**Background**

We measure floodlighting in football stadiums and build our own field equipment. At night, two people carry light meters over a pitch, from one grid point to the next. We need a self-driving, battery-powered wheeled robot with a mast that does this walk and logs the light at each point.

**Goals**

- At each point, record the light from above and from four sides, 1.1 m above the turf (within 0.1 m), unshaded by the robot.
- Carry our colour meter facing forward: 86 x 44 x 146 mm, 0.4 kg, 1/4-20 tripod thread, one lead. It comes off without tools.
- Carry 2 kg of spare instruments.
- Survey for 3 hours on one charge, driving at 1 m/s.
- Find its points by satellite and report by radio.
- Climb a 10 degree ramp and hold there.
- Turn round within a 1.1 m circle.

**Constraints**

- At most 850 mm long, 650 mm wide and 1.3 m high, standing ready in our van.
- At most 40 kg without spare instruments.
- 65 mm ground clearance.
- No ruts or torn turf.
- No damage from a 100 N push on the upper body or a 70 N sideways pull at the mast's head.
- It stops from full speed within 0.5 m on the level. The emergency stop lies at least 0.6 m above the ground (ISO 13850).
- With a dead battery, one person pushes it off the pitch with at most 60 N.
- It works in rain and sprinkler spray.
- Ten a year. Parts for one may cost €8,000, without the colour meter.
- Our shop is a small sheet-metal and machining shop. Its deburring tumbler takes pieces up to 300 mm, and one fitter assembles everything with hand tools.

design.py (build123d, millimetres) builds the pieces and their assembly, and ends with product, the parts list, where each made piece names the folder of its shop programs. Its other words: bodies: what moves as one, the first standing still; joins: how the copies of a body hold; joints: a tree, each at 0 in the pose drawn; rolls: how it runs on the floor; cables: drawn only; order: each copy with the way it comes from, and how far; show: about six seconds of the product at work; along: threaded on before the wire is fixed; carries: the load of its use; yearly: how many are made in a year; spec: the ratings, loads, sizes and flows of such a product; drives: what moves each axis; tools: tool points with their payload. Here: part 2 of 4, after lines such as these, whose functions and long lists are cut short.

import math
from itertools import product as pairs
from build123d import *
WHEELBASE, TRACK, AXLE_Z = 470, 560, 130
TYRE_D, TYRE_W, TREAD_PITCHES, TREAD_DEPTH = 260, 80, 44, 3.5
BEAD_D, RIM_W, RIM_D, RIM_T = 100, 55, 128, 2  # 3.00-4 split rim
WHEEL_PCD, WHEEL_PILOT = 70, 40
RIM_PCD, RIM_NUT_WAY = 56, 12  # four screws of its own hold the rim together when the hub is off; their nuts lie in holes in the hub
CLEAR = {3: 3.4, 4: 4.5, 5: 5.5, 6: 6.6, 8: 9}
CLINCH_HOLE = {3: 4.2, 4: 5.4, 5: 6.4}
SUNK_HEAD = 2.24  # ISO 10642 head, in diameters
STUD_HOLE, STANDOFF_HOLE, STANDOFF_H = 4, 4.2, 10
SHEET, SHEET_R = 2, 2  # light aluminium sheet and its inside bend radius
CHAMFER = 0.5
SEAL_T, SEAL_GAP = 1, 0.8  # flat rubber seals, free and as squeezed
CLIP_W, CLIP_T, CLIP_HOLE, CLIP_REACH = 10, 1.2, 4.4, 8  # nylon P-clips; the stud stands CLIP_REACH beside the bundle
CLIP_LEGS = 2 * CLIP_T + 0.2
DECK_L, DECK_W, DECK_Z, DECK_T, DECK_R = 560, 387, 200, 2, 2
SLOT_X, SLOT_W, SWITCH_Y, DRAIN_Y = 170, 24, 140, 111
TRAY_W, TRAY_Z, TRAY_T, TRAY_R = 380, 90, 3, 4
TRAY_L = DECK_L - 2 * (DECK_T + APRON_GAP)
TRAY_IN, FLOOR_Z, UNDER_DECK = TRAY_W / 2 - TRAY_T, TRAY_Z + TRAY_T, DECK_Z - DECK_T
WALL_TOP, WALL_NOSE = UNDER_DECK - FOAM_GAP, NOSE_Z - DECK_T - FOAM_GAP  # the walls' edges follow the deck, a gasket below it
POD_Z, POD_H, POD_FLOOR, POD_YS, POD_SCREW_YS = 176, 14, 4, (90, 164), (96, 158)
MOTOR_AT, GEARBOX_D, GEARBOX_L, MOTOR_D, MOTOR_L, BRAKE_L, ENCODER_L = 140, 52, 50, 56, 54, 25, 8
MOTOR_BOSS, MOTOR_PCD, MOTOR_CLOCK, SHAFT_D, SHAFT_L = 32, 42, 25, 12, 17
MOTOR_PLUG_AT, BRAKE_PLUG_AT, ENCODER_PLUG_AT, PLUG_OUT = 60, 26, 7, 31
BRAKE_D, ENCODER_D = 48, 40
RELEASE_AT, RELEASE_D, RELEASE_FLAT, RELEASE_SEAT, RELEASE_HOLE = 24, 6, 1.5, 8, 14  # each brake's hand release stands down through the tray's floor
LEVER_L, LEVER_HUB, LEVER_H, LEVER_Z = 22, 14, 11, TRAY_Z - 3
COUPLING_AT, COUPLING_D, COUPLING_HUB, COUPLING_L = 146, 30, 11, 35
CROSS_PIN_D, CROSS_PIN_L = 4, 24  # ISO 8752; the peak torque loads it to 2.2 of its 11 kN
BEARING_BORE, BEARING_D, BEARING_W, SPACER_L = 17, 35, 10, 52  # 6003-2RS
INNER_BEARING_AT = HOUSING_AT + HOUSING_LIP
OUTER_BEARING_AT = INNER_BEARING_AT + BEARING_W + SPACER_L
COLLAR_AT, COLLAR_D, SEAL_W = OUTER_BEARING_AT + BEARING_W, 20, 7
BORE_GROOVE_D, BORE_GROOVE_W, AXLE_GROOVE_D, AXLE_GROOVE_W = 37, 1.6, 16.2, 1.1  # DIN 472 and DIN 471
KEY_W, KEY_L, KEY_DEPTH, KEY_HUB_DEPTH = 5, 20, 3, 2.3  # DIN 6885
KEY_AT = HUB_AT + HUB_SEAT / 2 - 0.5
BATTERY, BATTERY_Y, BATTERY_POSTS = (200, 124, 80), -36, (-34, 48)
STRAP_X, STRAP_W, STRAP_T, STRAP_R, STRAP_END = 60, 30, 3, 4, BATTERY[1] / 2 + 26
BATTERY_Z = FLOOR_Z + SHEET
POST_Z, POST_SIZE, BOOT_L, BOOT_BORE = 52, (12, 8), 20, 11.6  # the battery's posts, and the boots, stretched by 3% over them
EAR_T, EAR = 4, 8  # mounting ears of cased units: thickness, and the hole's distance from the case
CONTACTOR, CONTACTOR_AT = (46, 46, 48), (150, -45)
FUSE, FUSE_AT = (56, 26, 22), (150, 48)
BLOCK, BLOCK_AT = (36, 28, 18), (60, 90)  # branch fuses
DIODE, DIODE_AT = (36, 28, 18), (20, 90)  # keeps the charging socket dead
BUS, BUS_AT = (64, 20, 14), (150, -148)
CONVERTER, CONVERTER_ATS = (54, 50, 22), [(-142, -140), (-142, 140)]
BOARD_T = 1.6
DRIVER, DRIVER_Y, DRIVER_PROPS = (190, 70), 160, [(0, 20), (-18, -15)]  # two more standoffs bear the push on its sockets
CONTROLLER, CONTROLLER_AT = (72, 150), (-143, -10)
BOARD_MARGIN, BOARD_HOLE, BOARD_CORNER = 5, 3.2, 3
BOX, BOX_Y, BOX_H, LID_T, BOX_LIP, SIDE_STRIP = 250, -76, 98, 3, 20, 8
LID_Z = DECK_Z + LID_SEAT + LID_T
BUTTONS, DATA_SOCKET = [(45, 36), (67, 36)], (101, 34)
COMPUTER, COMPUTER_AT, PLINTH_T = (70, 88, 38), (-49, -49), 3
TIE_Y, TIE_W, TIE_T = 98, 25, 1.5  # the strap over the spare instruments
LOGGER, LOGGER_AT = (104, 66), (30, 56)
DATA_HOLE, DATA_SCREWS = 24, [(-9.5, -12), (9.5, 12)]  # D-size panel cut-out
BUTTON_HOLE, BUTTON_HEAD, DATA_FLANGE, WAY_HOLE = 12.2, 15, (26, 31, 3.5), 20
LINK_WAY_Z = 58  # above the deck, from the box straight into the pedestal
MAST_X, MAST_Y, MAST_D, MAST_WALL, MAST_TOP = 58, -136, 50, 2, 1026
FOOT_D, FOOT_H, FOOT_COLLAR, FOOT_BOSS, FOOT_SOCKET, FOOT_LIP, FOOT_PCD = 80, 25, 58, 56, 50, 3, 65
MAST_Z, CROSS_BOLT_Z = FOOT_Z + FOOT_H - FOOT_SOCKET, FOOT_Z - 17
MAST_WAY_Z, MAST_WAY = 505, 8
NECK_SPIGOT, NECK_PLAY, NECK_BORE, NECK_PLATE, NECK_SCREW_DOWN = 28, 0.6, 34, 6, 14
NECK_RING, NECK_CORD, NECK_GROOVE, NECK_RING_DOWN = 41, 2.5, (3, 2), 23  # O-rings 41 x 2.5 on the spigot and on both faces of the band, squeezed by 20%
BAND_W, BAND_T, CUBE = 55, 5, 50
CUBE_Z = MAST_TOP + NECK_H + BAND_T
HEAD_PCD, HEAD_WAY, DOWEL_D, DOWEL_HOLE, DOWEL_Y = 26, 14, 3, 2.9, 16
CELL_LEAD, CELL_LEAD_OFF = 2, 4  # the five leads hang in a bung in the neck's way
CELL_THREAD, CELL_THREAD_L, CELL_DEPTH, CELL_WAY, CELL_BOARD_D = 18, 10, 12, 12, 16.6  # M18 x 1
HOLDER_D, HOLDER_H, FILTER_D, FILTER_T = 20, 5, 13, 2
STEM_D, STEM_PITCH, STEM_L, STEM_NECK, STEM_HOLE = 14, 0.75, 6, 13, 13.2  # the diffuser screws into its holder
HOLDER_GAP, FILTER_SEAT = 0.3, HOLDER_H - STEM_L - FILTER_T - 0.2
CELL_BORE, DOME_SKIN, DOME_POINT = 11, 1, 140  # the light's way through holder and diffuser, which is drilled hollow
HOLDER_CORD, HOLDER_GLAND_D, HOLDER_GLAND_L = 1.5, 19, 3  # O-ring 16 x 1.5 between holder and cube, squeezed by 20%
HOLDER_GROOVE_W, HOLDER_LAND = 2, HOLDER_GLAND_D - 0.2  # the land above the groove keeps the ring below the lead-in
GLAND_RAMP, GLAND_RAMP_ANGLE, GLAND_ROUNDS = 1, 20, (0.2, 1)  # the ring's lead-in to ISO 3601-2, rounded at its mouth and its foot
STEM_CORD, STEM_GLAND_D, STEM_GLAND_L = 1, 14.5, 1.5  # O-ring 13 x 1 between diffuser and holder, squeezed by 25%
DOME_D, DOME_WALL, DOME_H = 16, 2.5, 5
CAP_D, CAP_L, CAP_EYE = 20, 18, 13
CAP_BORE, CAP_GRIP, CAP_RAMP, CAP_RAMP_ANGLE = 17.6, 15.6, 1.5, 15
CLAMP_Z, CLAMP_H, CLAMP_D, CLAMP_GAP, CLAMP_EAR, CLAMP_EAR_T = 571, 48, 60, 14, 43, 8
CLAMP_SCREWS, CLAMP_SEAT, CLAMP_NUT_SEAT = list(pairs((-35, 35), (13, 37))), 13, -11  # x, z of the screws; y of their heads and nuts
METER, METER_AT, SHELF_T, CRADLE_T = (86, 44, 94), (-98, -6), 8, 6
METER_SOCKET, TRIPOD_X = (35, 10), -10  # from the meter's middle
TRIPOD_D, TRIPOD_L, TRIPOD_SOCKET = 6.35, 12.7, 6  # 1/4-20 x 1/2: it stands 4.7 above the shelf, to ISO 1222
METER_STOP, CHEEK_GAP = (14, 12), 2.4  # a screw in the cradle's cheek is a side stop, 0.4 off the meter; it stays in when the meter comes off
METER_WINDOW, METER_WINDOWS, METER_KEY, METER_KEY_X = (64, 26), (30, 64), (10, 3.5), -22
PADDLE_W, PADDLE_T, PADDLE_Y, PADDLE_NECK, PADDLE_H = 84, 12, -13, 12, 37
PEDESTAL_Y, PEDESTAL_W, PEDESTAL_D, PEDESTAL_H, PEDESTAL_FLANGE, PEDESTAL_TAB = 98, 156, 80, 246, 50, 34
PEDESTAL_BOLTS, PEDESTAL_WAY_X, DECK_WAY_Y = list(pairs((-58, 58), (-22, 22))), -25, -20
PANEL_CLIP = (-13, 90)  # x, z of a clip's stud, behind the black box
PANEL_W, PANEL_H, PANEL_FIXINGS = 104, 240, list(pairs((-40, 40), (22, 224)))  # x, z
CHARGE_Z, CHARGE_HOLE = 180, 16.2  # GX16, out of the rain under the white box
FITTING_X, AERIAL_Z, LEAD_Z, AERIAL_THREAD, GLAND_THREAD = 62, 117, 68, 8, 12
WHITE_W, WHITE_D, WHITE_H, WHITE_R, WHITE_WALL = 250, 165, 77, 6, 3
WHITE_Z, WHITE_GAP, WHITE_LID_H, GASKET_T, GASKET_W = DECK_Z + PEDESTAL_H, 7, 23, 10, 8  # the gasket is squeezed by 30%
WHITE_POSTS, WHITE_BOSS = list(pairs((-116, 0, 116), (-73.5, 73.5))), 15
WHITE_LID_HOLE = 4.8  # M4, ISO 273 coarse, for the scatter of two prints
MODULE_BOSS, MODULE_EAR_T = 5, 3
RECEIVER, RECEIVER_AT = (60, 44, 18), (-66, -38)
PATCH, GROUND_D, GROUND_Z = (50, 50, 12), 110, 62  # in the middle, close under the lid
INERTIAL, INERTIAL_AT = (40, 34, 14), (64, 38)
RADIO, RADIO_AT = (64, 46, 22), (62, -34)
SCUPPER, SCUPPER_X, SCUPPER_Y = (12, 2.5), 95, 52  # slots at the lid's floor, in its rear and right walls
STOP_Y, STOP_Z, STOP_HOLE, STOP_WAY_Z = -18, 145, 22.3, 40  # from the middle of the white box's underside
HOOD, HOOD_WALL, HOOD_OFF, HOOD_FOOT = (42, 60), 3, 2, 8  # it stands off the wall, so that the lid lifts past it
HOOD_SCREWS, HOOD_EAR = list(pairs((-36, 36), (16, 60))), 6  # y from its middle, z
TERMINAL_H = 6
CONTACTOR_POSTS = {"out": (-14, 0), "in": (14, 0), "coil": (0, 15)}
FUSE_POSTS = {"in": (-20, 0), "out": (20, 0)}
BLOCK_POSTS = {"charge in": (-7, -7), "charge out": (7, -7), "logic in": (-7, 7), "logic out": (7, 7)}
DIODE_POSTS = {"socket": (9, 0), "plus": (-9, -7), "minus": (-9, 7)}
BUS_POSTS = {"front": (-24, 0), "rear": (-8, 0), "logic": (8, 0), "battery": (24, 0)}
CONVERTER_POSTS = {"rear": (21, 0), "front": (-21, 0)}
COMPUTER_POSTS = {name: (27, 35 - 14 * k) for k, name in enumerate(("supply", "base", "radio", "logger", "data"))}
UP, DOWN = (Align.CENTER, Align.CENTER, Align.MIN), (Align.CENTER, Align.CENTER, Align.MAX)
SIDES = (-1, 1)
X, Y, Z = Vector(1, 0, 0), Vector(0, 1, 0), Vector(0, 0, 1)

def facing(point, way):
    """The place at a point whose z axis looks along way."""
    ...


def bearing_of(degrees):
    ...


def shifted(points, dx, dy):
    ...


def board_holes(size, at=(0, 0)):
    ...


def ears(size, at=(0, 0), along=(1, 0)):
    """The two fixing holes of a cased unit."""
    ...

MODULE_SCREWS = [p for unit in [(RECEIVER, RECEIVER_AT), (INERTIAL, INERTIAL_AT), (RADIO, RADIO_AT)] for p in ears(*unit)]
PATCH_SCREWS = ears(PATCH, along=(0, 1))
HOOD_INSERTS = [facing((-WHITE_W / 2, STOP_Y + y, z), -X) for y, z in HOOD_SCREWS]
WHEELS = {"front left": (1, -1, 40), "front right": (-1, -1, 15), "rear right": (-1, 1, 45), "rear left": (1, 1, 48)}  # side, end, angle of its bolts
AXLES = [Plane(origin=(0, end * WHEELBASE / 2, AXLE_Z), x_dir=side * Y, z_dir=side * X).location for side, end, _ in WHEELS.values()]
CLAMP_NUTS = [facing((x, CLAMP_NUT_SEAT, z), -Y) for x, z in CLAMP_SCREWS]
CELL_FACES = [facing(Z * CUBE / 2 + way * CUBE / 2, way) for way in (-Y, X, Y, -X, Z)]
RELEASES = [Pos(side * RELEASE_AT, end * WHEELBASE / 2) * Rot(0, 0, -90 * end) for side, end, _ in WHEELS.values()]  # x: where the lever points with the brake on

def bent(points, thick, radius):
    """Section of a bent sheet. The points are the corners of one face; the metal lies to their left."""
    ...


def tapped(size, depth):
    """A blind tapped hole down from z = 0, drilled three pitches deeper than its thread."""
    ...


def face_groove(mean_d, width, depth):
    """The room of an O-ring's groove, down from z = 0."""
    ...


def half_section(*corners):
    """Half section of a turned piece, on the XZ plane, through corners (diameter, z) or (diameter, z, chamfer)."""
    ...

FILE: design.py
def cell_pocket():
    """Half section of a cell's room in the cube, down from its face: lead-in, O-ring's bore, thread, board's seat and cable way."""
    mouth = HOLDER_GLAND_D + 2 * GLAND_RAMP * math.tan(math.radians(GLAND_RAMP_ANGLE))
    ramp = [(mouth, 0), (HOLDER_GLAND_D, -GLAND_RAMP)]
    corners = [(0, 1), (mouth + 2, 1), (mouth + 2, 0), *ramp, (HOLDER_GLAND_D, -HOLDER_GLAND_L), (CELL_THREAD, -HOLDER_GLAND_L), (CELL_THREAD, -CELL_THREAD_L),
               (CELL_THREAD - 1, -CELL_THREAD_L), (CELL_THREAD - 1, -CELL_DEPTH), (CELL_WAY, -CELL_DEPTH), (CELL_WAY, -CUBE / 2), (0, -CUBE / 2)]
    with BuildSketch(Plane.XZ) as pocket:
        Polygon(*[(d / 2, z) for d, z in corners], align=None)
        for (d, z), radius in zip(ramp, GLAND_ROUNDS):
            fillet(pocket.vertices().sort_by_distance((d / 2, z))[0], radius)
    return pocket.sketch


def make_sensor_cube():
    """Origin: the middle of the underside."""
    cell = revolve(cell_pocket(), Axis.Z)
    with BuildPart() as cube:
        Box(CUBE, CUBE, CUBE, align=UP)
        Cylinder(HEAD_WAY / 2, CUBE / 2 + CELL_WAY / 2 + 1, align=UP, mode=Mode.SUBTRACT)
        with Locations(*CELL_FACES):
            add(cell, mode=Mode.SUBTRACT)
        with Locations(*[facing(bearing_of(a) * HEAD_PCD / 2, -Z) for a in range(45, 360, 90)]):
            add(tapped(3, 10), mode=Mode.SUBTRACT)
        with Locations((0, DOWEL_Y)):
            Hole(DOWEL_HOLE / 2, 7)
        with Locations(facing((0, 0, 0), -Z)):
            add(face_groove(NECK_RING + NECK_CORD, *NECK_GROOVE), mode=Mode.SUBTRACT)
    return cube.part


def make_cell_holder():
    """Origin: on the cube's face. Its nose screws down on the cell board, so its collar stands just clear; one O-ring lies in its groove, and one in its mouth."""
    nose, relief, gland, tapped_to = BOARD_T - CELL_DEPTH, -HOLDER_GLAND_L, HOLDER_H - STEM_GLAND_L, HOLDER_H - STEM_L - 0.5
    with BuildPart() as holder:
        revolve(half_section((CELL_BORE, nose), (CELL_BOARD_D, nose), (CELL_BOARD_D, 1.4 - CELL_THREAD_L - 0.7), (CELL_THREAD, 1.4 - CELL_THREAD_L), (CELL_THREAD, relief),
                             (CELL_BOARD_D, relief), (CELL_BOARD_D, relief + HOLDER_GROOVE_W), (HOLDER_LAND, relief + HOLDER_GROOVE_W), (HOLDER_LAND, HOLDER_GAP),
                             (HOLDER_D, HOLDER_GAP), (HOLDER_D, HOLDER_H, CHAMFER),
                             (STEM_GLAND_D, HOLDER_H, 0.2), (STEM_GLAND_D, gland), (STEM_D, gland), (STEM_D, tapped_to),
                             (STEM_HOLE, tapped_to), (STEM_HOLE, FILTER_SEAT), (CELL_BORE, FILTER_SEAT)), Axis.Z)
    return holder.part


def make_diffuser():
    """A hollow cosine diffuser that screws into its holder; thinnest on its axis, so that slanting light isn't favoured. Origin: the middle of its shoulder."""
    rim, stem, neck, rise = DOME_D / 2, STEM_D / 2, STEM_NECK / 2, DOME_H - DOME_WALL
    bore, tip = CELL_BORE / 2, DOME_H - DOME_SKIN
    with BuildPart() as diffuser:
        with BuildSketch(Plane.XZ):
            with BuildLine():
                Polyline((0, DOME_H), (0, tip), (bore, tip - bore / math.tan(math.radians(DOME_POINT / 2))), (bore, -STEM_L),
                         (stem - CHAMFER, -STEM_L), (stem, CHAMFER - STEM_L), (stem, -STEM_GLAND_L), (neck, -STEM_GLAND_L), (neck, 0), (rim, 0), (rim, DOME_WALL))
                RadiusArc((rim, DOME_WALL), (0, DOME_H), -(rim**2 + rise**2) / (2 * rise))
            make_face()
        revolve(axis=Axis.Z)
    return diffuser.part


def make_dust_cap():
    """Pushes onto a diffuser for storage and dark readings. Origin: its middle; the cord's eye is at +x."""
    with BuildPart() as cap:
        Cylinder(CAP_D / 2, CAP_L)
        fillet(cap.edges().group_by(Axis.Z)[-1], 2.5)
        with BuildSketch():
            with Locations((CAP_EYE - 3, 0)):
                SlotCenterToCenter(6, 6)
            with Locations((CAP_EYE, 0)):
                Circle(1.25, mode=Mode.SUBTRACT)
        extrude(amount=1.5, both=True)
        with BuildSketch(Plane.XY.offset(-CAP_L / 2)):  # three ribs spring the wall onto the diffuser's rim
            Circle(CAP_BORE / 2)
            with PolarLocations(CAP_GRIP / 2 + 1.5, 3, 60):
                Circle(1.5, mode=Mode.SUBTRACT)
        extrude(amount=CAP_L - 3, mode=Mode.SUBTRACT)
        with Locations((0, 0, -CAP_L / 2)):  # the ribs' ramp starts outside the rim; a thumb pushes it on with about 30 N
            mouth = CAP_GRIP / 2 + CAP_RAMP * math.tan(math.radians(CAP_RAMP_ANGLE))
            Cone(mouth, CAP_GRIP - mouth, 2 * CAP_RAMP, align=UP, mode=Mode.SUBTRACT)
    return cap.part


def clamp_half():
    """Outline of the clamp's rear half, about the mast's axis."""
    with BuildSketch() as half:
        Circle(CLAMP_D / 2)
        with Locations((0, (CLAMP_GAP + CLAMP_EAR_T) / 2)):
            RectangleRounded(2 * CLAMP_EAR, CLAMP_EAR_T, 2)
        Circle(MAST_D / 2, mode=Mode.SUBTRACT)
        split(bisect_by=Plane.XZ.offset(-CLAMP_GAP / 2), keep=Keep.BOTTOM)
        fillet(half.vertices().filter_by_position(Axis.Y, CLAMP_GAP / 2 + CLAMP_EAR_T - 0.1, CLAMP_D).filter_by(lambda v: abs(Vector(v).length - CLAMP_D / 2) < 0.1 and abs(v.X) > 1), 4)
    return half.sketch


def make_clamp_cap():
    with BuildPart() as cap:
        extrude(clamp_half(), CLAMP_H, dir=Z)
        with Locations(*[facing((x, 0, z), Y) for x, z in CLAMP_SCREWS]):
            Hole(CLEAR[4] / 2)
        with Locations(*[facing((x, CLAMP_SEAT, z), Y) for x, z in CLAMP_SCREWS]):
            Cylinder(4.5, CLAMP_D / 2, align=UP, mode=Mode.SUBTRACT)  # seats for the heads
    return cap.part


def make_clamp_arm():
    """The clamp's front half, with the shelf and cradle for the meter."""
    (x, y), (width, depth, height) = METER_AT, METER
    left, right, front, back = x - width / 2, x + width / 2 + CHEEK_GAP, y - depth / 2, y + depth / 2 + 0.3
    ear, under = -CLAMP_GAP / 2, CLAMP_H - SHELF_T
    with BuildPart() as arm:
        with BuildSketch(Plane.XY.offset(under)) as shelf:
            Polygon((left + 4, front + 4), (right, front + 4), (-CLAMP_D / 4, front + 4), (-CLAMP_D / 4, ear), (right + CRADLE_T, ear), (right + CRADLE_T, back + CRADLE_T), (left + 4, back + CRADLE_T), align=None)
            fillet(shelf.vertices().group_by(Axis.X)[0], 4)
        extrude(amount=SHELF_T, dir=Z)
        with BuildSketch(Plane.XZ.offset(-ear)):  # gusset
            Polygon((x, under), (-CLAMP_EAR, 0), (-CLAMP_D / 4, 0), (-CLAMP_D / 4, under), align=None)
        extrude(amount=-(front + 4) + ear, dir=-Y)
        with BuildSketch(Plane.XY.offset(CLAMP_H)):  # back and cheek of the cradle
            Polygon((left + 4 + CRADLE_T, back), (right, back), (right, back - 18), (right + CRADLE_T, back - 18), (right + CRADLE_T, back + CRADLE_T), (left + 4 + CRADLE_T, back + CRADLE_T), align=None)
        extrude(amount=height - 2, dir=Z)
        extrude(Rot(0, 0, 180) * clamp_half(), CLAMP_H, dir=Z)
        Hole(MAST_D / 2)
        with Locations(*CLAMP_NUTS):
            Hole(CLEAR[4] / 2)
        with BuildSketch(*[Plane(place) for place in CLAMP_NUTS]):  # pockets that keep the nuts from turning
            add(hexagon(7.4))
        extrude(amount=-front, mode=Mode.SUBTRACT)
        with Locations((x + TRIPOD_X, y, under)):  # 1/4-20 tripod screw
            Hole(3.4, SHELF_T)
        with Locations((x + METER_SOCKET[0], y + METER_SOCKET[1], under)):
            Cylinder(5.5, SHELF_T, align=UP, mode=Mode.SUBTRACT)
        with Locations(facing((right, y + METER_STOP[0], CLAMP_H + METER_STOP[1]), X)):
            Hole(2.5, CRADLE_T)  # heat-set insert
    return arm.part


# ======== Pedestal and white box

def pedestal_post(rear, fittings):
    """A channel with a tab at each end; its web is at +x, its rear flange at rear times y. Origin: under the pedestal's middle."""
    web, half, curve = PEDESTAL_W / 2, PEDESTAL_D / 2, SHEET + SHEET_R
    edge, tab = web - PEDESTAL_FLANGE, web - PEDESTAL_TAB
    with BuildPart() as post:
        extrude(Plane.XY.offset(curve) * bent([(edge, -half), (web, -half), (web, half), (edge, half)], SHEET, SHEET_R), PEDESTAL_H - 2 * curve, dir=Z)
        with Locations(*[(edge, s * (half - SHEET / 2), 0) for s in SIDES]):
            Box(PEDESTAL_FLANGE - curve, SHEET, PEDESTAL_H, align=(Align.MIN, Align.CENTER, Align.MIN))
        extrude(Plane.XZ * bent([(tab, 0), (web, 0), (web, PEDESTAL_H), (tab, PEDESTAL_H)], SHEET, SHEET_R), half - curve, both=True)
        with Locations(*PEDESTAL_BOLTS):
            Hole(CLINCH_HOLE[5] / 2)
        for side, d in ((rear, CLINCH_HOLE[4]), (-rear, CLEAR[4])):
            with Locations(*[facing((x, side * half, z), side * Y) for x, z in PANEL_FIXINGS]):
                Hole(d / 2, SHEET)
        for z, thread_d in fittings:
            with Locations(facing((FITTING_X, half, z), Y)):
                Hole(thread_d / 2 + 0.1, SHEET)
    return post.part


def make_left_post():
    return pedestal_post(1, [(AERIAL_Z, AERIAL_THREAD), (LEAD_Z, GLAND_THREAD)])


def make_right_post():
    return pedestal_post(-1, [])


def pedestal_panel(fixing, *holes):
    """Lies flat: x across, y up the pedestal. A hole is (diameter, place)."""
    with BuildPart() as panel:
        with BuildSketch():
            with Locations((0, PEDESTAL_H / 2)):
                RectangleRounded(PANEL_W, PANEL_H, 2)
            with Locations(*PANEL_FIXINGS):
                Circle(fixing / 2, mode=Mode.SUBTRACT)
            for d, place in holes:
                with Locations(place):
                    Circle(d / 2, mode=Mode.SUBTRACT)
        extrude(amount=SHEET)
    return panel.part


def make_front_panel():
    return pedestal_panel(CLINCH_HOLE[4], (WAY_HOLE, (0, LINK_WAY_Z)), (STUD_HOLE, PANEL_CLIP))


def make_rear_panel():
    """Lies outside the posts, and comes off with the charging socket"""
    return pedestal_panel(CLEAR[4], (CHARGE_HOLE, (0, CHARGE_Z)))


def seal_line(inset):
    """The white box's outline, drawn in by inset and led round the inside of its six posts."""
    with BuildSketch() as line:
        Rectangle(WHITE_W - 2 * (WHITE_WALL + inset), WHITE_D - 2 * (WHITE_WALL + inset))
        with Locations(*WHITE_POSTS):
            Circle(WHITE_BOSS / 2 + 1.5 + inset, mode=Mode.SUBTRACT)
    return line.sketch


def make_white_box():
    """Origin: the middle of the underside."""
    with BuildPart() as box:
        with BuildSketch():
            RectangleRounded(WHITE_W, WHITE_D, WHITE_R)
        extrude(amount=WHITE_H)
        fillet(box.edges().group_by(Axis.Z)[0], 2)
        with BuildSketch(Plane.XY.offset(WHITE_WALL)):
            RectangleRounded(WHITE_W - 2 * WHITE_WALL, WHITE_D - 2 * WHITE_WALL, WHITE_R - WHITE_WALL)
            with Locations(*WHITE_POSTS):
                Circle(WHITE_BOSS / 2, mode=Mode.SUBTRACT)
        extrude(amount=WHITE_H - 2 * WHITE_WALL, mode=Mode.SUBTRACT)
        extrude(Plane.XY.offset(WHITE_H) * seal_line(GASKET_W), WHITE_WALL, dir=-Z, mode=Mode.SUBTRACT)
        with Locations(*[(x, y, WHITE_H) for x, y in WHITE_POSTS]):  # the lid stops on these; heat-set inserts
            Cylinder(5, WHITE_GAP, align=UP)
            with Locations((0, 0, WHITE_GAP)):
                Hole(2.5, 10)
        with Locations(*[(x, y, WHITE_WALL) for x, y in MODULE_SCREWS]):
            Cylinder(4, MODULE_BOSS, align=UP)
            with Locations((0, 0, MODULE_BOSS)):
                Hole(1.15, 7)
        with Locations(*[(x, y, GROUND_Z) for x, y in PATCH_SCREWS]):  # pillars for the aerial and its ground plate
            Cone(8, 4.5, GROUND_Z - WHITE_WALL, align=DOWN)
            Hole(1.15, 10)
        with Locations(*HOOD_INSERTS):  # blind bosses for the stop housing; heat-set inserts
            Cylinder(5.5, 12, align=DOWN)
            Hole(2.5, 10)
        with Locations(facing((-WHITE_W / 2, STOP_Y, STOP_WAY_Z), -X)):
            Hole(MAST_WAY / 2, WHITE_WALL)
        with Locations(*PEDESTAL_BOLTS):
            Hole(CLEAR[5] / 2, WHITE_WALL)
        with Locations((PEDESTAL_WAY_X, 0)):  # cable way and breather; like the bolt holes, it opens into the pedestal
            Hole(WAY_HOLE / 2, WHITE_WALL)
    return box.part


def make_white_box_gasket():
    with BuildPart() as gasket:
        with BuildSketch():
            add(seal_line(0))
            add(seal_line(GASKET_W), mode=Mode.SUBTRACT)
        extrude(amount=GASKET_T)
    return gasket.part


def make_white_lid():
    """The aerial's window to the sky: a tray with six screw bosses and ribs along its long walls, which drains through four slots."""
    with BuildPart() as lid:
        with BuildSketch():
            RectangleRounded(WHITE_W, WHITE_D, WHITE_R)
        extrude(amount=WHITE_LID_H)
        fillet(lid.edges().group_by(Axis.Z)[0], 2)
        with BuildSketch(Plane.XY.offset(WHITE_WALL)):
            RectangleRounded(WHITE_W - 2 * WHITE_WALL, WHITE_D - 2 * WHITE_WALL, WHITE_R - WHITE_WALL)
            with Locations(*WHITE_POSTS):
                Circle(WHITE_BOSS / 2, mode=Mode.SUBTRACT)
            with Locations(*[(x + 3 * (x > 0) - 3 * (x < 0), y + math.copysign(3, y)) for x, y in WHITE_POSTS]):  # webs from the bosses to the walls
                Rectangle(9, 9, mode=Mode.SUBTRACT)
            with GridLocations(66, WHITE_D - 2 * WHITE_WALL, 2, 2):
                Rectangle(2, 8, mode=Mode.SUBTRACT)
        extrude(amount=WHITE_LID_H, mode=Mode.SUBTRACT)
        with Locations(*[(x, y, WHITE_LID_H) for x, y in WHITE_POSTS]):
            CounterBoreHole(WHITE_LID_HOLE / 2, 4, 6)
        with Locations(*[Pos(s * SCUPPER_X, WHITE_D / 2, WHITE_WALL) for s in SIDES], *[Pos(-WHITE_W / 2, s * SCUPPER_Y, WHITE_WALL) * Rot(0, 0, 90) for s in SIDES]):
            Box(SCUPPER[0], 3 * WHITE_WALL, SCUPPER[1], align=UP, mode=Mode.SUBTRACT)
    return lid.part


def make_ground_plate():
    """Under the satellite aerial"""
    with BuildPart() as plate:
        with BuildSketch():
            Circle(GROUND_D / 2)
            with Locations(*PATCH_SCREWS):
                Circle(CLEAR[3] / 2, mode=Mode.SUBTRACT)
        extrude(amount=SHEET)
    return plate.part


def make_stop_housing():
    """A hood, open below, with the stop button in its roof. Origin: on the white box's wall, level with its underside"""
    (depth, width), (ear_y, ear_z) = HOOD, HOOD_SCREWS[-1]
    middle, back = -HOOD_OFF - depth / 2, HOOD_OFF + HOOD_WALL
    with BuildPart() as hood:
        with BuildSketch(Plane.XY.offset(HOOD_FOOT)):
            with Locations((middle, 0)):
                RectangleRounded(depth, width, HOOD_WALL + 2)
        extrude(amount=STOP_Z - HOOD_FOOT)
        fillet(hood.edges().group_by(Axis.Z)[-1], 2)
        with BuildSketch(Plane.YZ):  # flange against the wall
            with Locations((0, HOOD_FOOT)):
                RectangleRounded(2 * (ear_y + HOOD_EAR), ear_z + HOOD_EAR - HOOD_FOOT, 4, align=(Align.CENTER, Align.MIN))
        extrude(amount=-back)
        with BuildSketch():
            with Locations((middle, 0)):
                RectangleRounded(depth - 2 * HOOD_WALL, width - 2 * HOOD_WALL, 2)
        extrude(amount=STOP_Z - HOOD_WALL, mode=Mode.SUBTRACT)
        with Locations((middle, 0, STOP_Z)):
            Hole(STOP_HOLE / 2, HOOD_WALL)
        for d, places in ((CLEAR[4], HOOD_SCREWS), (MAST_WAY + 6, [(0, STOP_WAY_Z)])):
            with Locations(*[facing((0, y, z), X) for y, z in places]):
                Hole(d / 2, back)
    return hood.part


# ======== Bare circuit boards

def bare_board(size, props=()):
    with BuildPart() as board:
        with BuildSketch():
            RectangleRounded(*size, BOARD_CORNER)
            with Locations(*board_holes(size), *props):
                Circle(BOARD_HOLE / 2, mode=Mode.SUBTRACT)
        extrude(amount=BOARD_T)
    return board.part


def make_driver_board():
    return bare_board(DRIVER, DRIVER_PROPS)


def make_controller_board():
    return bare_board(CONTROLLER)


def make_logger_board():
    return bare_board(LOGGER)


def make_cell_board():
    with BuildPart() as board:
        Cylinder(CELL_BOARD_D / 2, BOARD_T, align=UP)
    return board.part


# ======== Bought: wheel

def make_tyre():
    """3.00-4 with five rows of tread blocks. Origin: its middle; z is the axle."""
    crown, side, bead, rim = TYRE_D / 2, TYRE_W / 2, BEAD_D / 2, RIM_W / 2
    with BuildSketch(Plane.XZ) as carcass:
        with BuildLine():
            ThreePointArc((crown - 8, -30), (crown, 0), (crown - 8, 30))
            for s in SIDES:
                ThreePointArc((crown - 8, s * 30), (crown - 15, s * 36), (crown - 26, s * (side - 0.5)))
                ThreePointArc((crown - 26, s * (side - 0.5)), (84, s * (side - 1.5)), (RIM_D / 2 + 1, s * rim))
            Polyline((RIM_D / 2 + 1, rim), (bead, rim), (bead, -rim), (RIM_D / 2 + 1, -rim))
        make_face()
        with Locations(*[(r, s * z) for r, z in ((crown - 28, side - 0.8), (80, side - 3.6)) for s in SIDES]):  # ribs on the side walls
            Circle(1.5)
        with Locations((89, 0)):
            RectangleRounded(66, 66, 31, mode=Mode.SUBTRACT)
        with Locations((bead, 0)):  # open between the beads
            Rectangle(24, 30, mode=Mode.SUBTRACT)
        with Locations(*[(crown - drop, s * z) for z, drop in ((6.5, 0.4), (19.5, 3.3)) for s in SIDES]):
            Rectangle(2 * TREAD_DEPTH, 2.4, mode=Mode.SUBTRACT)
    rows = [(-6.5, 6.5, 0, 0), (6.5, 19.5, 0.4, 3.3), (-6.5, -19.5, 0.4, 3.3), (19.5, side, 3.3, 14), (-19.5, -side, 3.3, 14)]
    gaps = []
    for k, (z0, z1, drop0, drop1) in enumerate(rows):
        with BuildSketch(Plane.XZ) as gap:
            Polygon((crown + 2, z0), (crown + 2, z1), (crown - drop1 - TREAD_DEPTH + 0.5, z1), (crown - drop0 - TREAD_DEPTH + 0.5, z0), align=None)
        gaps.append(Rot(0, 0, (1 + (k in (1, 2)) * 2) * 90 / TREAD_PITCHES) * revolve(gap.sketch, Axis.Z, 1.7))
    with BuildPart() as tyre:
        revolve(carcass.sketch, Axis.Z)
        with PolarLocations(0, TREAD_PITCHES):
            add(gaps, mode=Mode.SUBTRACT)
    return tyre.part


def make_inner_tube():
    with BuildPart() as tube:
        with Locations(facing((40, 0, 10), X)):  # bent valve
            Cylinder(4, 20, align=UP)
        with Locations((40, 0, 6)):
            Cylinder(4.2, 20, align=UP)
        for size, mode in ((65.6, Mode.ADD), (62.6, Mode.SUBTRACT)):
            with BuildSketch(Plane.XZ):
                with Locations((89, 0)):
                    RectangleRounded(size, size, size / 2 - 2)
            revolve(axis=Axis.Z, mode=mode)
    return tube.part


def rim_half(valve):
    """Pressed steel. Origin: the middle of the face where the halves meet."""
    bead, rim = BEAD_D / 2, RIM_W / 2
    with BuildPart() as half:
        revolve(Plane.XZ * bent([(WHEEL_PILOT / 2, 0), (bead, 0), (bead, rim), (RIM_D / 2, rim), (RIM_D / 2, rim + 5)], RIM_T, 1), Axis.Z)
        with PolarLocations(RIM_PCD / 2, 4):  # for its own screws, drilled in our shop
            Hole(CLEAR[5] / 2)
        with PolarLocations(WHEEL_PCD / 2, 4, 45):
            Hole(CLEAR[8] / 2)
        if valve:
            with Locations(facing((bead, 0, 10), X)):
                Hole(4.5, 5)
    return half.part


# ======== Bought: drive

def make_gearbox():
    """Origin: the middle of its front face."""
    with BuildPart() as gearbox:
        Cylinder(GEARBOX_D / 2, GEARBOX_L, align=DOWN)
        chamfer(gearbox.edges().filter_by(GeomType.CIRCLE), CHAMFER)
        Cylinder(MOTOR_BOSS / 2, 3, align=UP)
        with PolarLocations(MOTOR_PCD / 2, 4, MOTOR_CLOCK):
            Hole(2.5, 10)
        Hole(SHAFT_D / 2 + 0.05, 10)
    return gearbox.part


def make_motor():
    with BuildPart() as motor:
        with Locations((0, 0, -GEARBOX_L)):
            Cylinder(MOTOR_D / 2, MOTOR_L, align=DOWN)
        fillet(motor.edges().group_by(Axis.Z)[0], 1.5)
        with Locations((0, 0, MOTOR_PLUG_AT - MOTOR_AT)):  # keyed socket of the three phases
            Box(PLUG_OUT, 7, 14, align=(Align.MIN, Align.CENTER, Align.CENTER))
    return motor.part


def make_brake():
    """Springs close it on the motor's shaft; its coil opens it, and so does the hand release, which fits either side."""
    with BuildPart() as brake:
        with Locations((0, 0, -GEARBOX_L - MOTOR_L)):
            Cylinder(BRAKE_D / 2, BRAKE_L, align=DOWN)
        with Locations((0, 0, BRAKE_PLUG_AT - MOTOR_AT)):  # keyed socket of the coil
            Box(PLUG_OUT, 7, 7, align=(Align.MIN, Align.CENTER, Align.CENTER))
        with Locations(*[facing((0, s * BRAKE_D / 2, RELEASE_AT - MOTOR_AT), s * Y) for s in SIDES]):
            Hole(RELEASE_D / 2 + 0.05, RELEASE_SEAT)
    return brake.part


def flatted(d):
    """Section of a release's stem; the flat looks toward -x."""
    with BuildSketch() as section:
        Circle(d / 2)
        with Locations((-RELEASE_FLAT - (d - RELEASE_D) / 2, 0)):
            Rectangle(d, d, align=(Align.MAX, Align.CENTER), mode=Mode.SUBTRACT)
    return section.sketch


def make_brake_release():
    """A quarter turn of its cam lifts the brake's armature, and it stays there, past centre. Origin: on its axis, level with the lever's top."""
    with BuildPart() as stem:
        Cylinder(RELEASE_D / 2, AXLE_Z - BRAKE_D / 2 + RELEASE_SEAT - 0.1 - LEVER_Z, align=UP)
        extrude(flatted(RELEASE_D), LEVER_H - 2, dir=-Z)
    return stem.part


def make_release_lever():
    """Origin: the middle of its hub's top; it points toward +x."""
    with BuildPart() as lever:
        with BuildSketch():
            Circle(LEVER_HUB / 2)
            with Locations((LEVER_L / 2, 0)):
                SlotOverall(LEVER_L, 6)
        extrude(amount=-LEVER_H)
        chamfer(lever.edges().group_by(Axis.Z)[0], 1)
        extrude(flatted(RELEASE_D + 0.1), LEVER_H - 1.5, dir=-Z, mode=Mode.SUBTRACT)
        with Locations(facing((-LEVER_HUB / 2, 0, -LEVER_H / 2 + 1), -X)):  # M4 for the set screw
            Hole(2, LEVER_HUB / 2)
    return lever.part

def make_encoder():
    with BuildPart() as encoder:
        with Locations((0, 0, -GEARBOX_L - MOTOR_L - BRAKE_L)):
            Cylinder(ENCODER_D / 2, ENCODER_L, align=DOWN)
        fillet(encoder.edges().group_by(Axis.Z)[0], 1)
        with Locations((0, 0, ENCODER_PLUG_AT - MOTOR_AT)):  # keyed signal socket
            Box(PLUG_OUT, 18, 6, align=(Align.MIN, Align.CENTER, Align.CENTER))
    return encoder.part


def make_output_shaft():
    with BuildPart() as shaft:
        with Locations((0, 0, SHAFT_L)):
            Cylinder(SHAFT_D / 2, SHAFT_L + 9.9, align=DOWN)
        chamfer(shaft.edges().group_by(Axis.Z)[-1], CHAMFER)
        with Locations(facing((0, 0, SHAFT_L - COUPLING_HUB / 2), X)):
            Hole(CROSS_PIN_D / 2)
    return shaft.part


def sectors(inner, outer, starts, span):
    with BuildSketch() as fan:
        for start in starts:
            Polygon((0, 0), bearing_of(start) * 2 * outer, bearing_of(start + span) * 2 * outer, align=None)
        Circle(outer, mode=Mode.INTERSECT)
        Circle(inner, mode=Mode.SUBTRACT)
    return fan.sketch


def make_coupling_hub():
    with BuildPart() as hub:
        Cylinder(COUPLING_D / 2, COUPLING_HUB, align=UP)
        extrude(Plane.XY.offset(COUPLING_HUB) * sectors(8.2, COUPLING_D / 2, (-30, 150), 60), COUPLING_L - 2 * COUPLING_HUB - 1, dir=Z)
        chamfer(hub.edges().group_by(Axis.Z)[-1].filter_by(GeomType.LINE), 2.5)  # the jaws' lead-in
        Hole(SHAFT_D / 2)
        with Locations(facing((0, 0, COUPLING_HUB / 2), X)):
            Hole(CROSS_PIN_D / 2)
    return hub.part


def make_coupling_spider():
    length = COUPLING_L - 2 * COUPLING_HUB
    with BuildPart() as spider:
        extrude(sectors(7, COUPLING_D / 2, range(30, 360, 90), 30), length, dir=Z)
        chamfer(spider.edges().filter_by(GeomType.LINE).filter_by(Plane.XY), 1.2)  # the legs' lead-in
        Cylinder(8, length, align=UP)
        Hole(5)
    return spider.part


def ring(bore, outside, width, edge=0):
    with BuildPart() as part:
        Cylinder(outside / 2, width, align=UP)
        Hole(bore / 2)
        if edge:
            chamfer(part.edges().filter_by(GeomType.CIRCLE), edge)
    return part.part


def make_bore_circlip():
    outer = BORE_GROOVE_D / 2
    with BuildPart() as clip:
        with BuildSketch():
            Circle(outer)
            with Locations((0, -0.7)):
                Circle(outer - 2.7, mode=Mode.SUBTRACT)
            with Locations((-6, 3.9 - outer), (6, 3.9 - outer)):  # lugs for the pliers
                Circle(2.6)
                Circle(1.25, mode=Mode.SUBTRACT)
            Rectangle(6.9, outer, align=(Align.CENTER, Align.MAX), mode=Mode.SUBTRACT)
        extrude(amount=1.5)
    return clip.part


def make_axle_circlip():
    inner = AXLE_GROOVE_D / 2
    with BuildPart() as clip:
        with BuildSketch():
            with Locations((0, 0.5)):
                Circle(inner + 1.8)
            with Locations((-3.4, -inner - 1.3), (3.4, -inner - 1.3)):  # lugs for the pliers
                Circle(1.9)
                Circle(0.85, mode=Mode.SUBTRACT)
            Circle(inner, mode=Mode.SUBTRACT)
            Rectangle(3.3, 2 * inner, align=(Align.CENTER, Align.MAX), mode=Mode.SUBTRACT)
        extrude(amount=1)
    return clip.part


def make_shaft_seal():
    """The air side is at z = 0."""
    with BuildPart() as seal:
        revolve(half_section((COLLAR_D + 3, 0), (BEARING_D, 0, CHAMFER), (BEARING_D, SEAL_W, CHAMFER), (BEARING_D - 4, SEAL_W), (BEARING_D - 4, 2), (COLLAR_D + 4, 2),
                             (COLLAR_D + 5, SEAL_W - 0.5), (COLLAR_D + 3, SEAL_W - 0.5), (COLLAR_D, 5), (COLLAR_D + 2.6, 1.6), (COLLAR_D, 0.5)), Axis.Z)
    return seal.part


def make_coupling_pin():
    wall = 0.8
    with BuildPart() as roll:
        with Locations((0, 0, -CROSS_PIN_L / 2)):
            Cylinder(CROSS_PIN_D / 2, CROSS_PIN_L)
            chamfer(roll.edges().filter_by(GeomType.CIRCLE), 0.75, wall / 2)
            Cylinder(CROSS_PIN_D / 2 - wall, CROSS_PIN_L, mode=Mode.SUBTRACT)
        with Locations((0, -CROSS_PIN_D / 2, -CROSS_PIN_L / 2)):
            Box(0.48, CROSS_PIN_D, CROSS_PIN_L, mode=Mode.SUBTRACT)
    return roll.part


def make_key():
    with BuildPart() as key:
        with BuildSketch():
            SlotOverall(KEY_L, KEY_W)
        extrude(amount=KEY_W)
        chamfer(key.edges().group_by(Axis.Z)[0] + key.edges().group_by(Axis.Z)[-1], 0.3)
    return key.part



def make_battery():
    with BuildPart() as battery:
        Box(*BATTERY, align=UP)
        fillet(battery.edges(), 4)
        with Locations(*[facing((BATTERY[0] / 2, y, POST_Z), X) for y in BATTERY_POSTS]):
            Cylinder(POST_SIZE[0] / 2, POST_SIZE[1], align=UP)
    return battery.part


def make_terminal_boot():
    """Grips a battery post, and covers it and its lug. Origin: on the battery's wall."""
    (post, high), cable = POST_SIZE, 5
    with BuildPart() as boot:
        revolve(half_section((BOOT_BORE, 0), (post + 4, 0), (post + 4, high + 4), (cable + 3, BOOT_L - 3), (cable + 3, BOOT_L), (cable, BOOT_L), (cable, BOOT_L - 4), (BOOT_BORE, high + 3)), Axis.Z)
    return boot.part


def make_cable_clip(d):
    """Nylon P-clip, drawn closed. Origin: under its hole; the bundle runs along y, toward -x."""
    reach, loop, bend = d / 2 + CLIP_REACH, (d + CLIP_T) / 2, 1 + CLIP_T / 2
    lower, upper, middle = CLIP_T / 2, CLIP_LEGS - CLIP_T / 2, d / 2 + CLIP_T
    fall = math.degrees(math.asin((middle - upper - bend) / (loop + bend)))
    knee = (loop + bend) * math.cos(math.radians(fall)) - reach
    with BuildPart() as clip:
        with BuildLine(Plane.XZ) as band:
            Line((CLIP_W / 2, lower), (-reach, lower))
            CenterArc((-reach, middle), loop, -90, -270 - fall)
            CenterArc((knee, upper + bend), bend, 180 - fall, 90 + fall)
            Line((knee, upper), (CLIP_W / 2, upper))
        with BuildSketch(Plane(origin=(CLIP_W / 2, 0, lower), x_dir=Y, z_dir=-X)):
            Rectangle(CLIP_W, CLIP_T)
        sweep(path=band.line)
        Hole(CLIP_HOLE / 2)
        fillet(clip.edges().filter_by(Axis.Z).group_by(Axis.X)[-1], 0.4 * CLIP_W)
    return clip.part


def make_instrument_strap():
    """Nylon webbing with a side-release buckle, drawn tight over the empty lid and without its tail. Origin: under its middle."""
    with BuildPart() as strap:
        with BuildSketch():
            RectangleRounded(TIE_W, 2 * (TIE_Y + 10), 3)
            with GridLocations(0, 2 * TIE_Y, 1, 2):
                Circle(CLEAR[4] / 2, mode=Mode.SUBTRACT)
        extrude(amount=TIE_T)
        Box(TIE_W + 9, 50, 9, align=UP)
        chamfer(strap.edges().group_by(Axis.Z)[-1], 2)
    return strap.part


def make_neck_bung():
    """Grips the leads and carries their weight. Origin: on the neck's top. The slits by which they are laid in aren't drawn"""
    with BuildPart() as bung:
        revolve(half_section((0, -NECK_PLATE), (HEAD_WAY, -NECK_PLATE, CHAMFER), (HEAD_WAY, 0), (HEAD_WAY + 3, 0), (HEAD_WAY + 3, 1.5), (0, 1.5)), Axis.Z)
        Hole(CELL_LEAD / 2)
        with PolarLocations(CELL_LEAD_OFF, 4):
            Hole(CELL_LEAD / 2)
    return bung.part


def cased_unit(size, sockets, foot=EAR_T, hole=CLEAR[4], fins=0):
    """A case with an ear at each end of x, and terminals (x, y) on top."""
    with BuildPart() as unit:
        with BuildSketch():
            RectangleRounded(size[0], size[1], 3)
        extrude(amount=size[2])
        chamfer(unit.edges().group_by(Axis.Z)[-1], 1)
        with BuildSketch():
            SlotCenterToCenter(size[0] + 2 * EAR, 12)
            with Locations(*ears(size)):
                Circle(hole / 2, mode=Mode.SUBTRACT)
        extrude(amount=foot)
        if fins:
            with Locations((0, 0, size[2])), GridLocations(0, (size[1] - 8) / fins, 1, fins):
                Box(size[0] / 2, 2.5, 4, align=DOWN, mode=Mode.SUBTRACT)
        for x, y in sockets:
            with Locations((x, y, size[2])):
                Cylinder(4, TERMINAL_H, align=UP)
    return unit.part


def make_contactor():
    return cased_unit(CONTACTOR, CONTACTOR_POSTS.values())


def make_fuse_holder():
    return cased_unit(FUSE, FUSE_POSTS.values())


def make_fuse_block():
    return cased_unit(BLOCK, BLOCK_POSTS.values())


def make_charge_diode():
    return cased_unit(DIODE, DIODE_POSTS.values())


def make_bus_bar():
    return cased_unit(BUS, BUS_POSTS.values())


def make_converter():
    return cased_unit(CONVERTER, CONVERTER_POSTS.values(), fins=7)


def make_computer():
    return cased_unit(COMPUTER, COMPUTER_POSTS.values(), fins=12)


def module(size, posts):
    return cased_unit(size, posts.values(), MODULE_EAR_T, 3.2)


def make_main_switch():
    """Origin: on the pod's floor. Its red neck rises through the deck's slot."""
    with BuildPart() as switch:
        revolve(half_section((0, -34), (20, -34), (20, -16), (22, -16), (22, 0), (26, 0), (26, 3), (21, 3), (21, 24, CHAMFER), (8.2, 24), (8.2, 14), (12.2, 14), (12.2, 10), (0, 10)), Axis.Z)
        with Locations((0, -5.5, -34), (0, 5.5, -34)):
            Cylinder(3, 8, align=DOWN)
    return switch.part


def make_switch_knob():
    with BuildPart() as knob:
        with BuildSketch(Plane.XY.offset(24.1)):
            Circle(10.5)
            with PolarLocations(11.5, 8):
                Circle(1.8, mode=Mode.SUBTRACT)
        extrude(amount=25)
        revolve(half_section((0, 10.1), (12, 10.1), (12, 13.9), (8, 13.9), (8, 49), (3, 49), (3, 57, CHAMFER), (0, 57)), Axis.Z)
        revolve(half_section((15, 49.1), (22, 45), (22, 49.1)), Axis.Z, mode=Mode.SUBTRACT)
    return knob.part


def make_charge_socket():
    """GX16 with two shrouded sleeves. Origin: on the panel's back."""
    with BuildPart() as socket:
        revolve(half_section((0, -7.5), (16, -7.5), (16, -2.5), (19, -2.5), (19, 0), (16, 0), (16, 11.5, 0.4), (13.2, 11.5), (13.2, 2), (11.6, 2), (11.6, 11), (0, 11)), Axis.Z)
        with Locations((-3.8, 0, -12), (3.8, 0, -12)):
            Cylinder(1, 5, align=UP)
            with Locations((0, 0, 23)):
                Hole(1, 8)
    return socket.part


def make_charge_cap():
    """Screws onto the socket's barrel. Origin: as the socket's."""
    with BuildPart() as cap:
        revolve(half_section((16, 5.5), (19.2, 5.5, 0.3), (19.2, 14, 1), (0, 14), (0, 11.5), (16, 11.5)), Axis.Z)
    return cap.part


def make_button_body():
    with BuildPart() as body:
        revolve(half_section((0, -18), (10, -18), (10, -12), (12, -12), (12, 0), (BUTTON_HEAD, 0), (BUTTON_HEAD, 1.5, 0.6), (9.2, 1.5), (9.2, -2.6), (0, -2.6)), Axis.Z)
        with Locations((-2.5, 0, -18), (2.5, 0, -18)):
            Box(0.5, 2.2, 5, align=DOWN)
    return body.part


def make_button():
    with BuildPart() as button:
        with Locations((0, 0, -1)):
            Cylinder(4.5, 2.8, align=UP)
        fillet(button.edges().group_by(Axis.Z)[-1], 0.25)
    return button.part


def data_flange():
    with BuildSketch() as flange:
        RectangleRounded(*DATA_FLANGE)
        with Locations(*DATA_SCREWS):
            Circle(CLEAR[3] / 2, mode=Mode.SUBTRACT)
    return flange.sketch


def make_data_seal():
    with BuildPart() as seal:
        extrude(data_flange(), SEAL_T)
        Hole(23.6 / 2)
    return seal.part


def make_data_socket():
    """D-size USB socket under a rubber cap."""
    with BuildPart() as socket:
        extrude(data_flange(), 2)
        revolve(half_section((0, -26), (23.6, -26, 1), (23.6, 1), (22, 1), (22, 7, 1.5), (0, 7)), Axis.Z)
    return socket.part


def make_stop_body():
    with BuildPart() as body:
        revolve(half_section((0, -13), (22, -13), (22, 0), (29.5, 0), (29.5, 11, 1), (18.3, 11), (18.3, 5), (0, 5)), Axis.Z)
    return body.part


def make_stop_head():
    with BuildPart() as head:
        with Locations((0, 0, 20)):
            Cylinder(15, 19, align=UP)
        fillet(head.edges().group_by(Axis.Z)[-1], 9)
        with Locations((0, 0, 10.2)):
            Cylinder(9, 10, align=UP)
    return head.part


def make_stop_contacts():
    with BuildPart() as contacts:
        with Locations((0, 0, -13)):
            Box(29.5, 29.5, 6, align=DOWN)
        with Locations((-5, 0, -19), (5, 0, -19)):
            Box(9.7, 38, 28, align=DOWN)
    return contacts.part


def make_stub_aerial():
    with BuildPart() as aerial:
        revolve(half_section((0, -12), (AERIAL_THREAD, -12, CHAMFER), (AERIAL_THREAD, 0), (12, 0), (12, 12, 1), (7, 12), (7, 48), (0, 48)), Axis.Z)
    return aerial.part


def make_aerial_cap():
    with BuildPart() as cap:
        with Locations((0, 0, 39)):
            Cylinder(8, 17, align=UP)
        fillet(cap.edges().filter_by(GeomType.CIRCLE), 3)
        Cylinder(3.5, 48, align=UP, mode=Mode.SUBTRACT)
    return cap.part


def make_service_plug():
    """An angled M12 socket; its lead leaves toward -y."""
    with BuildPart() as plug:
        revolve(half_section((0, -12), (17, -12, 3), (17, 8, 1), (14, 8), (14, 17, 1), (0, 17)), Axis.Z)
        with Locations(facing((0, 0, -3), -Y)):
            Cone(6, 3.5, 20, align=UP)
    return plug.part


def make_meter():
    """Origin: the middle of its underside; the display faces -y."""
    width, depth, height = METER
    with BuildPart() as meter:
        Box(*METER, align=UP)
        fillet(meter.edges().filter_by(Axis.Y), 6)
        chamfer(meter.faces().sort_by(Axis.Y)[0].edges(), 2)
        with BuildSketch(Plane.XZ.offset(depth / 2)):  # windows for the display and the key panel
            for z in METER_WINDOWS:
                with Locations((0, z)):
                    RectangleRounded(*METER_WINDOW, 2)
        extrude(amount=-3, mode=Mode.SUBTRACT)
        with BuildSketch(Plane.XZ.offset(depth / 2 - 2)):  # the lower one lies in a bevelled bezel
            with Locations((0, METER_WINDOWS[0])):
                RectangleRounded(*METER_WINDOW, 2)
        extrude(amount=2, taper=-60, mode=Mode.SUBTRACT)
        with BuildSketch(Plane.XY.offset(height)):
            with Locations((0, PADDLE_Y)):
                RectangleRounded(PADDLE_W - 10, PADDLE_T, 2)
        extrude(amount=1)
        with BuildSketch(Plane.XY.offset(height + 1)):
            with Locations((0, PADDLE_Y)):
                RectangleRounded(PADDLE_W, PADDLE_T, 2)
        extrude(amount=PADDLE_NECK - 1)
        with Locations(facing((PADDLE_W / 3, PADDLE_Y - PADDLE_T / 2, height + PADDLE_NECK / 2), -Y)):  # the head's release stud
            Cylinder(3, 1.5, align=UP)
        with Locations((TRIPOD_X, 0)):  # ISO 1222 tripod thread
            Hole(TRIPOD_D / 2, TRIPOD_SOCKET)
    return meter.part


def make_meter_window():
    with BuildPart() as window:
        with BuildSketch():
            RectangleRounded(*METER_WINDOW, 2)
        extrude(amount=1)
    return window.part


def make_meter_seal():
    with BuildPart() as seal:
        with BuildSketch():
            RectangleRounded(PADDLE_W + 1, PADDLE_T + 1, 2.5)
        extrude(amount=3)
    return seal.part


def make_meter_paddle():
    """The meter's receptor head, thinning toward its top."""
    with BuildPart() as paddle:
        with BuildSketch(Plane.YZ):
            Polygon((-PADDLE_T / 2, 0), (PADDLE_T / 2, 0), (0, PADDLE_H), (-PADDLE_T / 2, PADDLE_H), align=None)
        extrude(amount=PADDLE_W / 2, both=True)
        fillet(paddle.edges().filter_by(Axis.Y).group_by(Axis.Z)[-1], 4)
    return paddle.part


def make_filter():
    with BuildPart() as glass:
        Cylinder(FILTER_D / 2, FILTER_T, align=UP)
    return glass.part


# ======== Bought: standard parts, to their sizes

def hexagon(flats):
    with BuildSketch() as outline:
        RegularPolygon(flats / 2, 6, major_radius=False)
    return outline.sketch


def socket_screw(d, length):
    """ISO 4762"""
    head, key = {3: (5.5, 2.5), 4: (7, 3), 5: (8.5, 4)}[d]
    with BuildPart() as screw:
        revolve(half_section((0, -length), (d, -length, d / 10), (d, 0), (head, 0), (head, d, d / 10), (0, d)), Axis.Z)
        extrude(Plane.XY.offset(d) * hexagon(key), -0.55 * d, mode=Mode.SUBTRACT)
    return screw.part


def button_screw(d, length):
    """ISO 7380"""
    head, key, high = {3: (5.7, 2), 4: (7.6, 2.5), 5: (9.5, 3), 6: (10.5, 4)}[d] + (0.55 * d,)
    with BuildPart() as screw:
        with BuildSketch(Plane.XZ):
            with BuildLine():
                Polyline((0.65 * key, high), (0, high), (0, -length), (0.4 * d, -length), (d / 2, d / 10 - length), (d / 2, 0), (head / 2, 0), (head / 2, 0.15 * high))
                RadiusArc((head / 2, 0.15 * high), (0.65 * key, high), -0.6 * head)
            make_face()
        revolve(axis=Axis.Z)
        extrude(Plane.XY.offset(high) * hexagon(key), -0.35 * d, mode=Mode.SUBTRACT)
    return screw.part


def sunk_screw(d, length):
    """ISO 10642"""
    with BuildPart() as screw:
        revolve(half_section((0, -length), (d, -length, d / 10), (d, (1 - SUNK_HEAD) * d / 2), (SUNK_HEAD * d, 0), (0, 0)), Axis.Z)
        extrude(hexagon({3: 2, 5: 3}[d]), -0.4 * d, mode=Mode.SUBTRACT)
    return screw.part


def make_wheel_bolt():
    """ISO 4017 M8 x 25"""
    with BuildPart() as bolt:
        extrude(hexagon(13), 5.3)
        revolve(half_section((0, 0), (15.2, 0), (15.2, 5.3, 1.1), (0, 5.3)), Axis.Z, mode=Mode.INTERSECT)
        revolve(half_section((0, -25), (8, -25, 0.6), (8, 0), (0, 0)), Axis.Z)
    return bolt.part


def make_tripod_screw():
    with BuildPart() as screw:
        revolve(half_section((0, -TRIPOD_L), (TRIPOD_D, -TRIPOD_L, 0.6), (TRIPOD_D, 0), (16, 0, CHAMFER), (16, 7, CHAMFER), (0, 7)), Axis.Z)
        with PolarLocations(8.4, 18):  # its knurl
            Cylinder(0.8, 7, align=UP, mode=Mode.SUBTRACT)
    return screw.part


def make_set_screw():
    """ISO 4026 M4 x 4"""
    with BuildPart() as screw:
        revolve(half_section((0, -4), (4, -4, 0.45), (4, 0), (0, 0)), Axis.Z)
        extrude(hexagon(2), -1.5, mode=Mode.SUBTRACT)
    return screw.part


def tapping_screw(d, length):
    """Pan head"""
    head, high = 1.9 * d, 0.83 * d
    with BuildPart() as screw:
        revolve(half_section((0, -length), (d / 5, -length), (d, 0.8 * d - length), (d, 0), (head, 0), (head, high, d / 3), (0, high)), Axis.Z)
        with Locations((0, 0, high)), PolarLocations(0, 2, 0, 180):
            Box(d, d / 4, d / 2, align=DOWN, mode=Mode.SUBTRACT)
    return screw.part


def nut(d, flats, high, collar=0):
    """A hexagon nut; with a collar, ISO 10511."""
    with BuildPart() as part:
        extrude(hexagon(flats), high)
        if collar:
            Cylinder(0.46 * flats, high + collar, align=UP)
        Hole(d / 2)
    return part.part


def clinch_nut(d):
    body, high = {3: (6.3, 1.5), 4: (7.9, 2), 5: (8.7, 2)}[d]
    with BuildPart() as part:
        Cylinder(body / 2, high, align=UP)
        Cylinder(CLINCH_HOLE[d] / 2, 0.9, align=DOWN)
        Hole(d / 2)
    return part.part


def insert(d, length):
    with BuildPart() as part:
        Cylinder((d + 1) / 2, length, align=DOWN)
        Hole(d / 2)
    return part.part


def pin(d, length):
    with BuildPart() as part:
        Cylinder(d / 2, length, align=UP)
        chamfer(part.edges().group_by(Axis.Z)[-1], d / 10)
    return part.part


def grommet(hole, lip, panel, bore=None, bead=None, collar=0):
    """With a bore of its own, a membrane that closes round its cable. For a thick panel, the inner lip is only a bead. A collar keeps out water that lies on the panel."""
    with BuildPart() as part:
        for z, over in ((1, lip), (-panel - 1, bead or lip)):
            with Locations((0, 0, z)):
                Cylinder(hole / 2 + over, 2)
        fillet(part.edges(), 0.8)
        Cylinder(hole / 2, panel, align=DOWN)
        if collar:
            Cylinder(hole / 2, collar, align=UP)
        Hole((bore or hole - 2 * lip) / 2)
        fillet(part.edges(Select.LAST).filter_by(GeomType.CIRCLE), 0.4)
    return part.part


def o_ring(bore, cord):
    with BuildPart() as part:
        Torus((bore + cord) / 2, cord / 2)
    return part.part


def make_gland():
    with BuildPart() as gland:
        revolve(half_section((6.5, -8), (12, -8), (12, 5.5), (16.7, 5.5), (16.7, 16), (15.9, 17.1), (12, 22), (6.5, 22)), Axis.Z)
        with BuildSketch():
            add(hexagon(15))
            Circle(5, mode=Mode.SUBTRACT)
        extrude(amount=3.5)
    return gland.part


# ======== Places

SPUN = [axle * Rot(0, 0, angle) for axle, (_, _, angle) in zip(AXLES, WHEELS.values())]
MOTORS = [axle * Pos(0, 0, MOTOR_AT) * Rot(0, 0, 180 * (side == end)) for axle, (side, end, _) in zip(AXLES, WHEELS.values())]  # sockets toward the middle
FLIP, ACROSS = Rot(180, 0, 0), Rot(0, 0, 90)


def out(station):
    return Pos(0, 0, station)


def each(frames, *places):
    return [frame * place for frame in frames for place in places]


def circle_of(diameter, start):
    return [Pos(bearing_of(a) * diameter / 2) for a in range(start, start + 360, 90)]


def level(points, z, turn=Location()):
    return [Pos(x, y, z) * turn for x, y in points]


COUPLING_HUBS = [out(COUPLING_AT) * ACROSS, out(COUPLING_AT + COUPLING_L) * FLIP]
RIM = out(TRACK / 2) * Rot(0, 0, 135)
MAST = Pos(MAST_X, MAST_Y)
HEAD, CLAMP = MAST * out(CUBE_Z), MAST * out(CLAMP_Z)
CELLS = each([HEAD], *CELL_FACES)
ON_METER = CLAMP * Pos(*METER_AT, CLAMP_H)
PADDLE = ON_METER * Pos(0, PADDLE_Y, METER[2] + PADDLE_NECK)
IN_BOX, PEDESTAL, WHITE = Pos(0, BOX_Y, DECK_Z), Pos(0, PEDESTAL_Y, DECK_Z), Pos(0, PEDESTAL_Y, WHITE_Z)
FRONT_Y, REAR_Y = PEDESTAL_Y - PEDESTAL_D / 2, PEDESTAL_Y + PEDESTAL_D / 2
ON_HOOD = WHITE * Pos(-WHITE_W / 2, STOP_Y)
STOP = ON_HOOD * Pos(-HOOD_OFF - HOOD[0] / 2, 0, STOP_Z)
AERIAL, GLAND = [facing((FITTING_X, REAR_Y, DECK_Z + z), Y) for z in (AERIAL_Z, LEAD_Z)]
SWITCH, CHARGE = Pos(SLOT_X, SWITCH_Y, POD_Z + POD_FLOOR), Pos(0, REAR_Y, DECK_Z + CHARGE_Z) * Rot(-90, 0, 0)
ON_BUTTONS = level(shifted(BUTTONS, 0, BOX_Y), LID_Z + SEAL_GAP)
DATA = Pos(DATA_SOCKET[0], BOX_Y + DATA_SOCKET[1], LID_Z + SEAL_GAP)
DRIVERS = [Rot(0, 0, turn) * Pos(0, DRIVER_Y, TRAY_Z + STANDOFF_H) for turn in (180, 0)]
ON_CONTROLLER, ON_LOGGER = Pos(*CONTROLLER_AT, TRAY_Z + STANDOFF_H), IN_BOX * Pos(*LOGGER_AT, STANDOFF_H)
ON_CONTACTOR, ON_FUSE, ON_BLOCK, ON_DIODE, ON_BUS, ON_12V, ON_5V = level([CONTACTOR_AT, FUSE_AT, BLOCK_AT, DIODE_AT, BUS_AT, *CONVERTER_ATS], FLOOR_Z, ACROSS)
STRAPS = level([(s * STRAP_X, BATTERY_Y) for s in SIDES], BATTERY_Z)
ON_POSTS = [facing((BATTERY[0] / 2, BATTERY_Y + y, BATTERY_Z + POST_Z), X) for y in BATTERY_POSTS]
ON_COMPUTER = IN_BOX * Pos(*COMPUTER_AT, SHEET + PLINTH_T) * ACROSS
ON_RECEIVER, ON_INERTIAL, ON_RADIO = each([WHITE], *level([RECEIVER_AT, INERTIAL_AT, RADIO_AT], WHITE_WALL + MODULE_BOSS))
ON_PATCH = WHITE * out(GROUND_Z + SHEET) * ACROSS
CAPS = [Plane(origin=at, x_dir=Z, z_dir=bearing_of(way)).location
        for at, way in (((91, -87, 771), 40), ((71.5, -102, 768), -20), ((52, -84, 750), 40), ((38, -100, 784), 180), ((26, -84, 762), 130))]
SERVICE_PLUG = Plane(origin=(FITTING_X, REAR_Y + 63, DECK_Z + LEAD_Z - 3), x_dir=-Z, z_dir=X).location

COUPLING_PINS = each(SPUN, *[hub * Plane(origin=(CROSS_PIN_L / 2, 0, COUPLING_HUB / 2), x_dir=Z, z_dir=X).location for hub in COUPLING_HUBS])
KEYS = each(SPUN, Plane(origin=(BEARING_BORE / 2 - KEY_DEPTH, 0, KEY_AT), x_dir=Z, z_dir=X).location)
BEARINGS = (out(INNER_BEARING_AT), out(OUTER_BEARING_AT))
CROSS_BOLT = MAST * facing((0, -FOOT_BOSS / 2, CROSS_BOLT_Z), -Y)
MAST_GROMMET = MAST * facing((-MAST_D / 2, 0, MAST_WAY_Z), -X)
ON_CHEEK = ON_METER * facing((METER[0] / 2 + CHEEK_GAP + CRADLE_T, *METER_STOP), X)
LINK_GROMMETS = [facing((0, BOX_Y + BOX / 2, DECK_Z + LINK_WAY_Z), Y), facing((0, FRONT_Y + SHEET, DECK_Z + LINK_WAY_Z), -Y)]
WALL_SEALS = [Rot(0, 0, turn) * Pos(s * (TRAY_IN + TRAY_T / 2), 0, WALL_TOP) for turn in (0, 180) for s in SIDES]
END_SEALS = [Pos(0, s * (TRAY_L - TRAY_T) / 2, WALL_NOSE) for s in SIDES]
LEVERS = each(RELEASES, out(LEVER_Z))
LEVER_SCREWS = each(LEVERS, facing((-RELEASE_FLAT - 4, 0, -LEVER_H / 2 + 1), -X))
NECK_RINGS = [MAST * out(MAST_TOP - NECK_RING_DOWN), HEAD * out(-BAND_T - NECK_GROOVE[1] / 2), HEAD * out(NECK_GROOVE[1] / 2)]
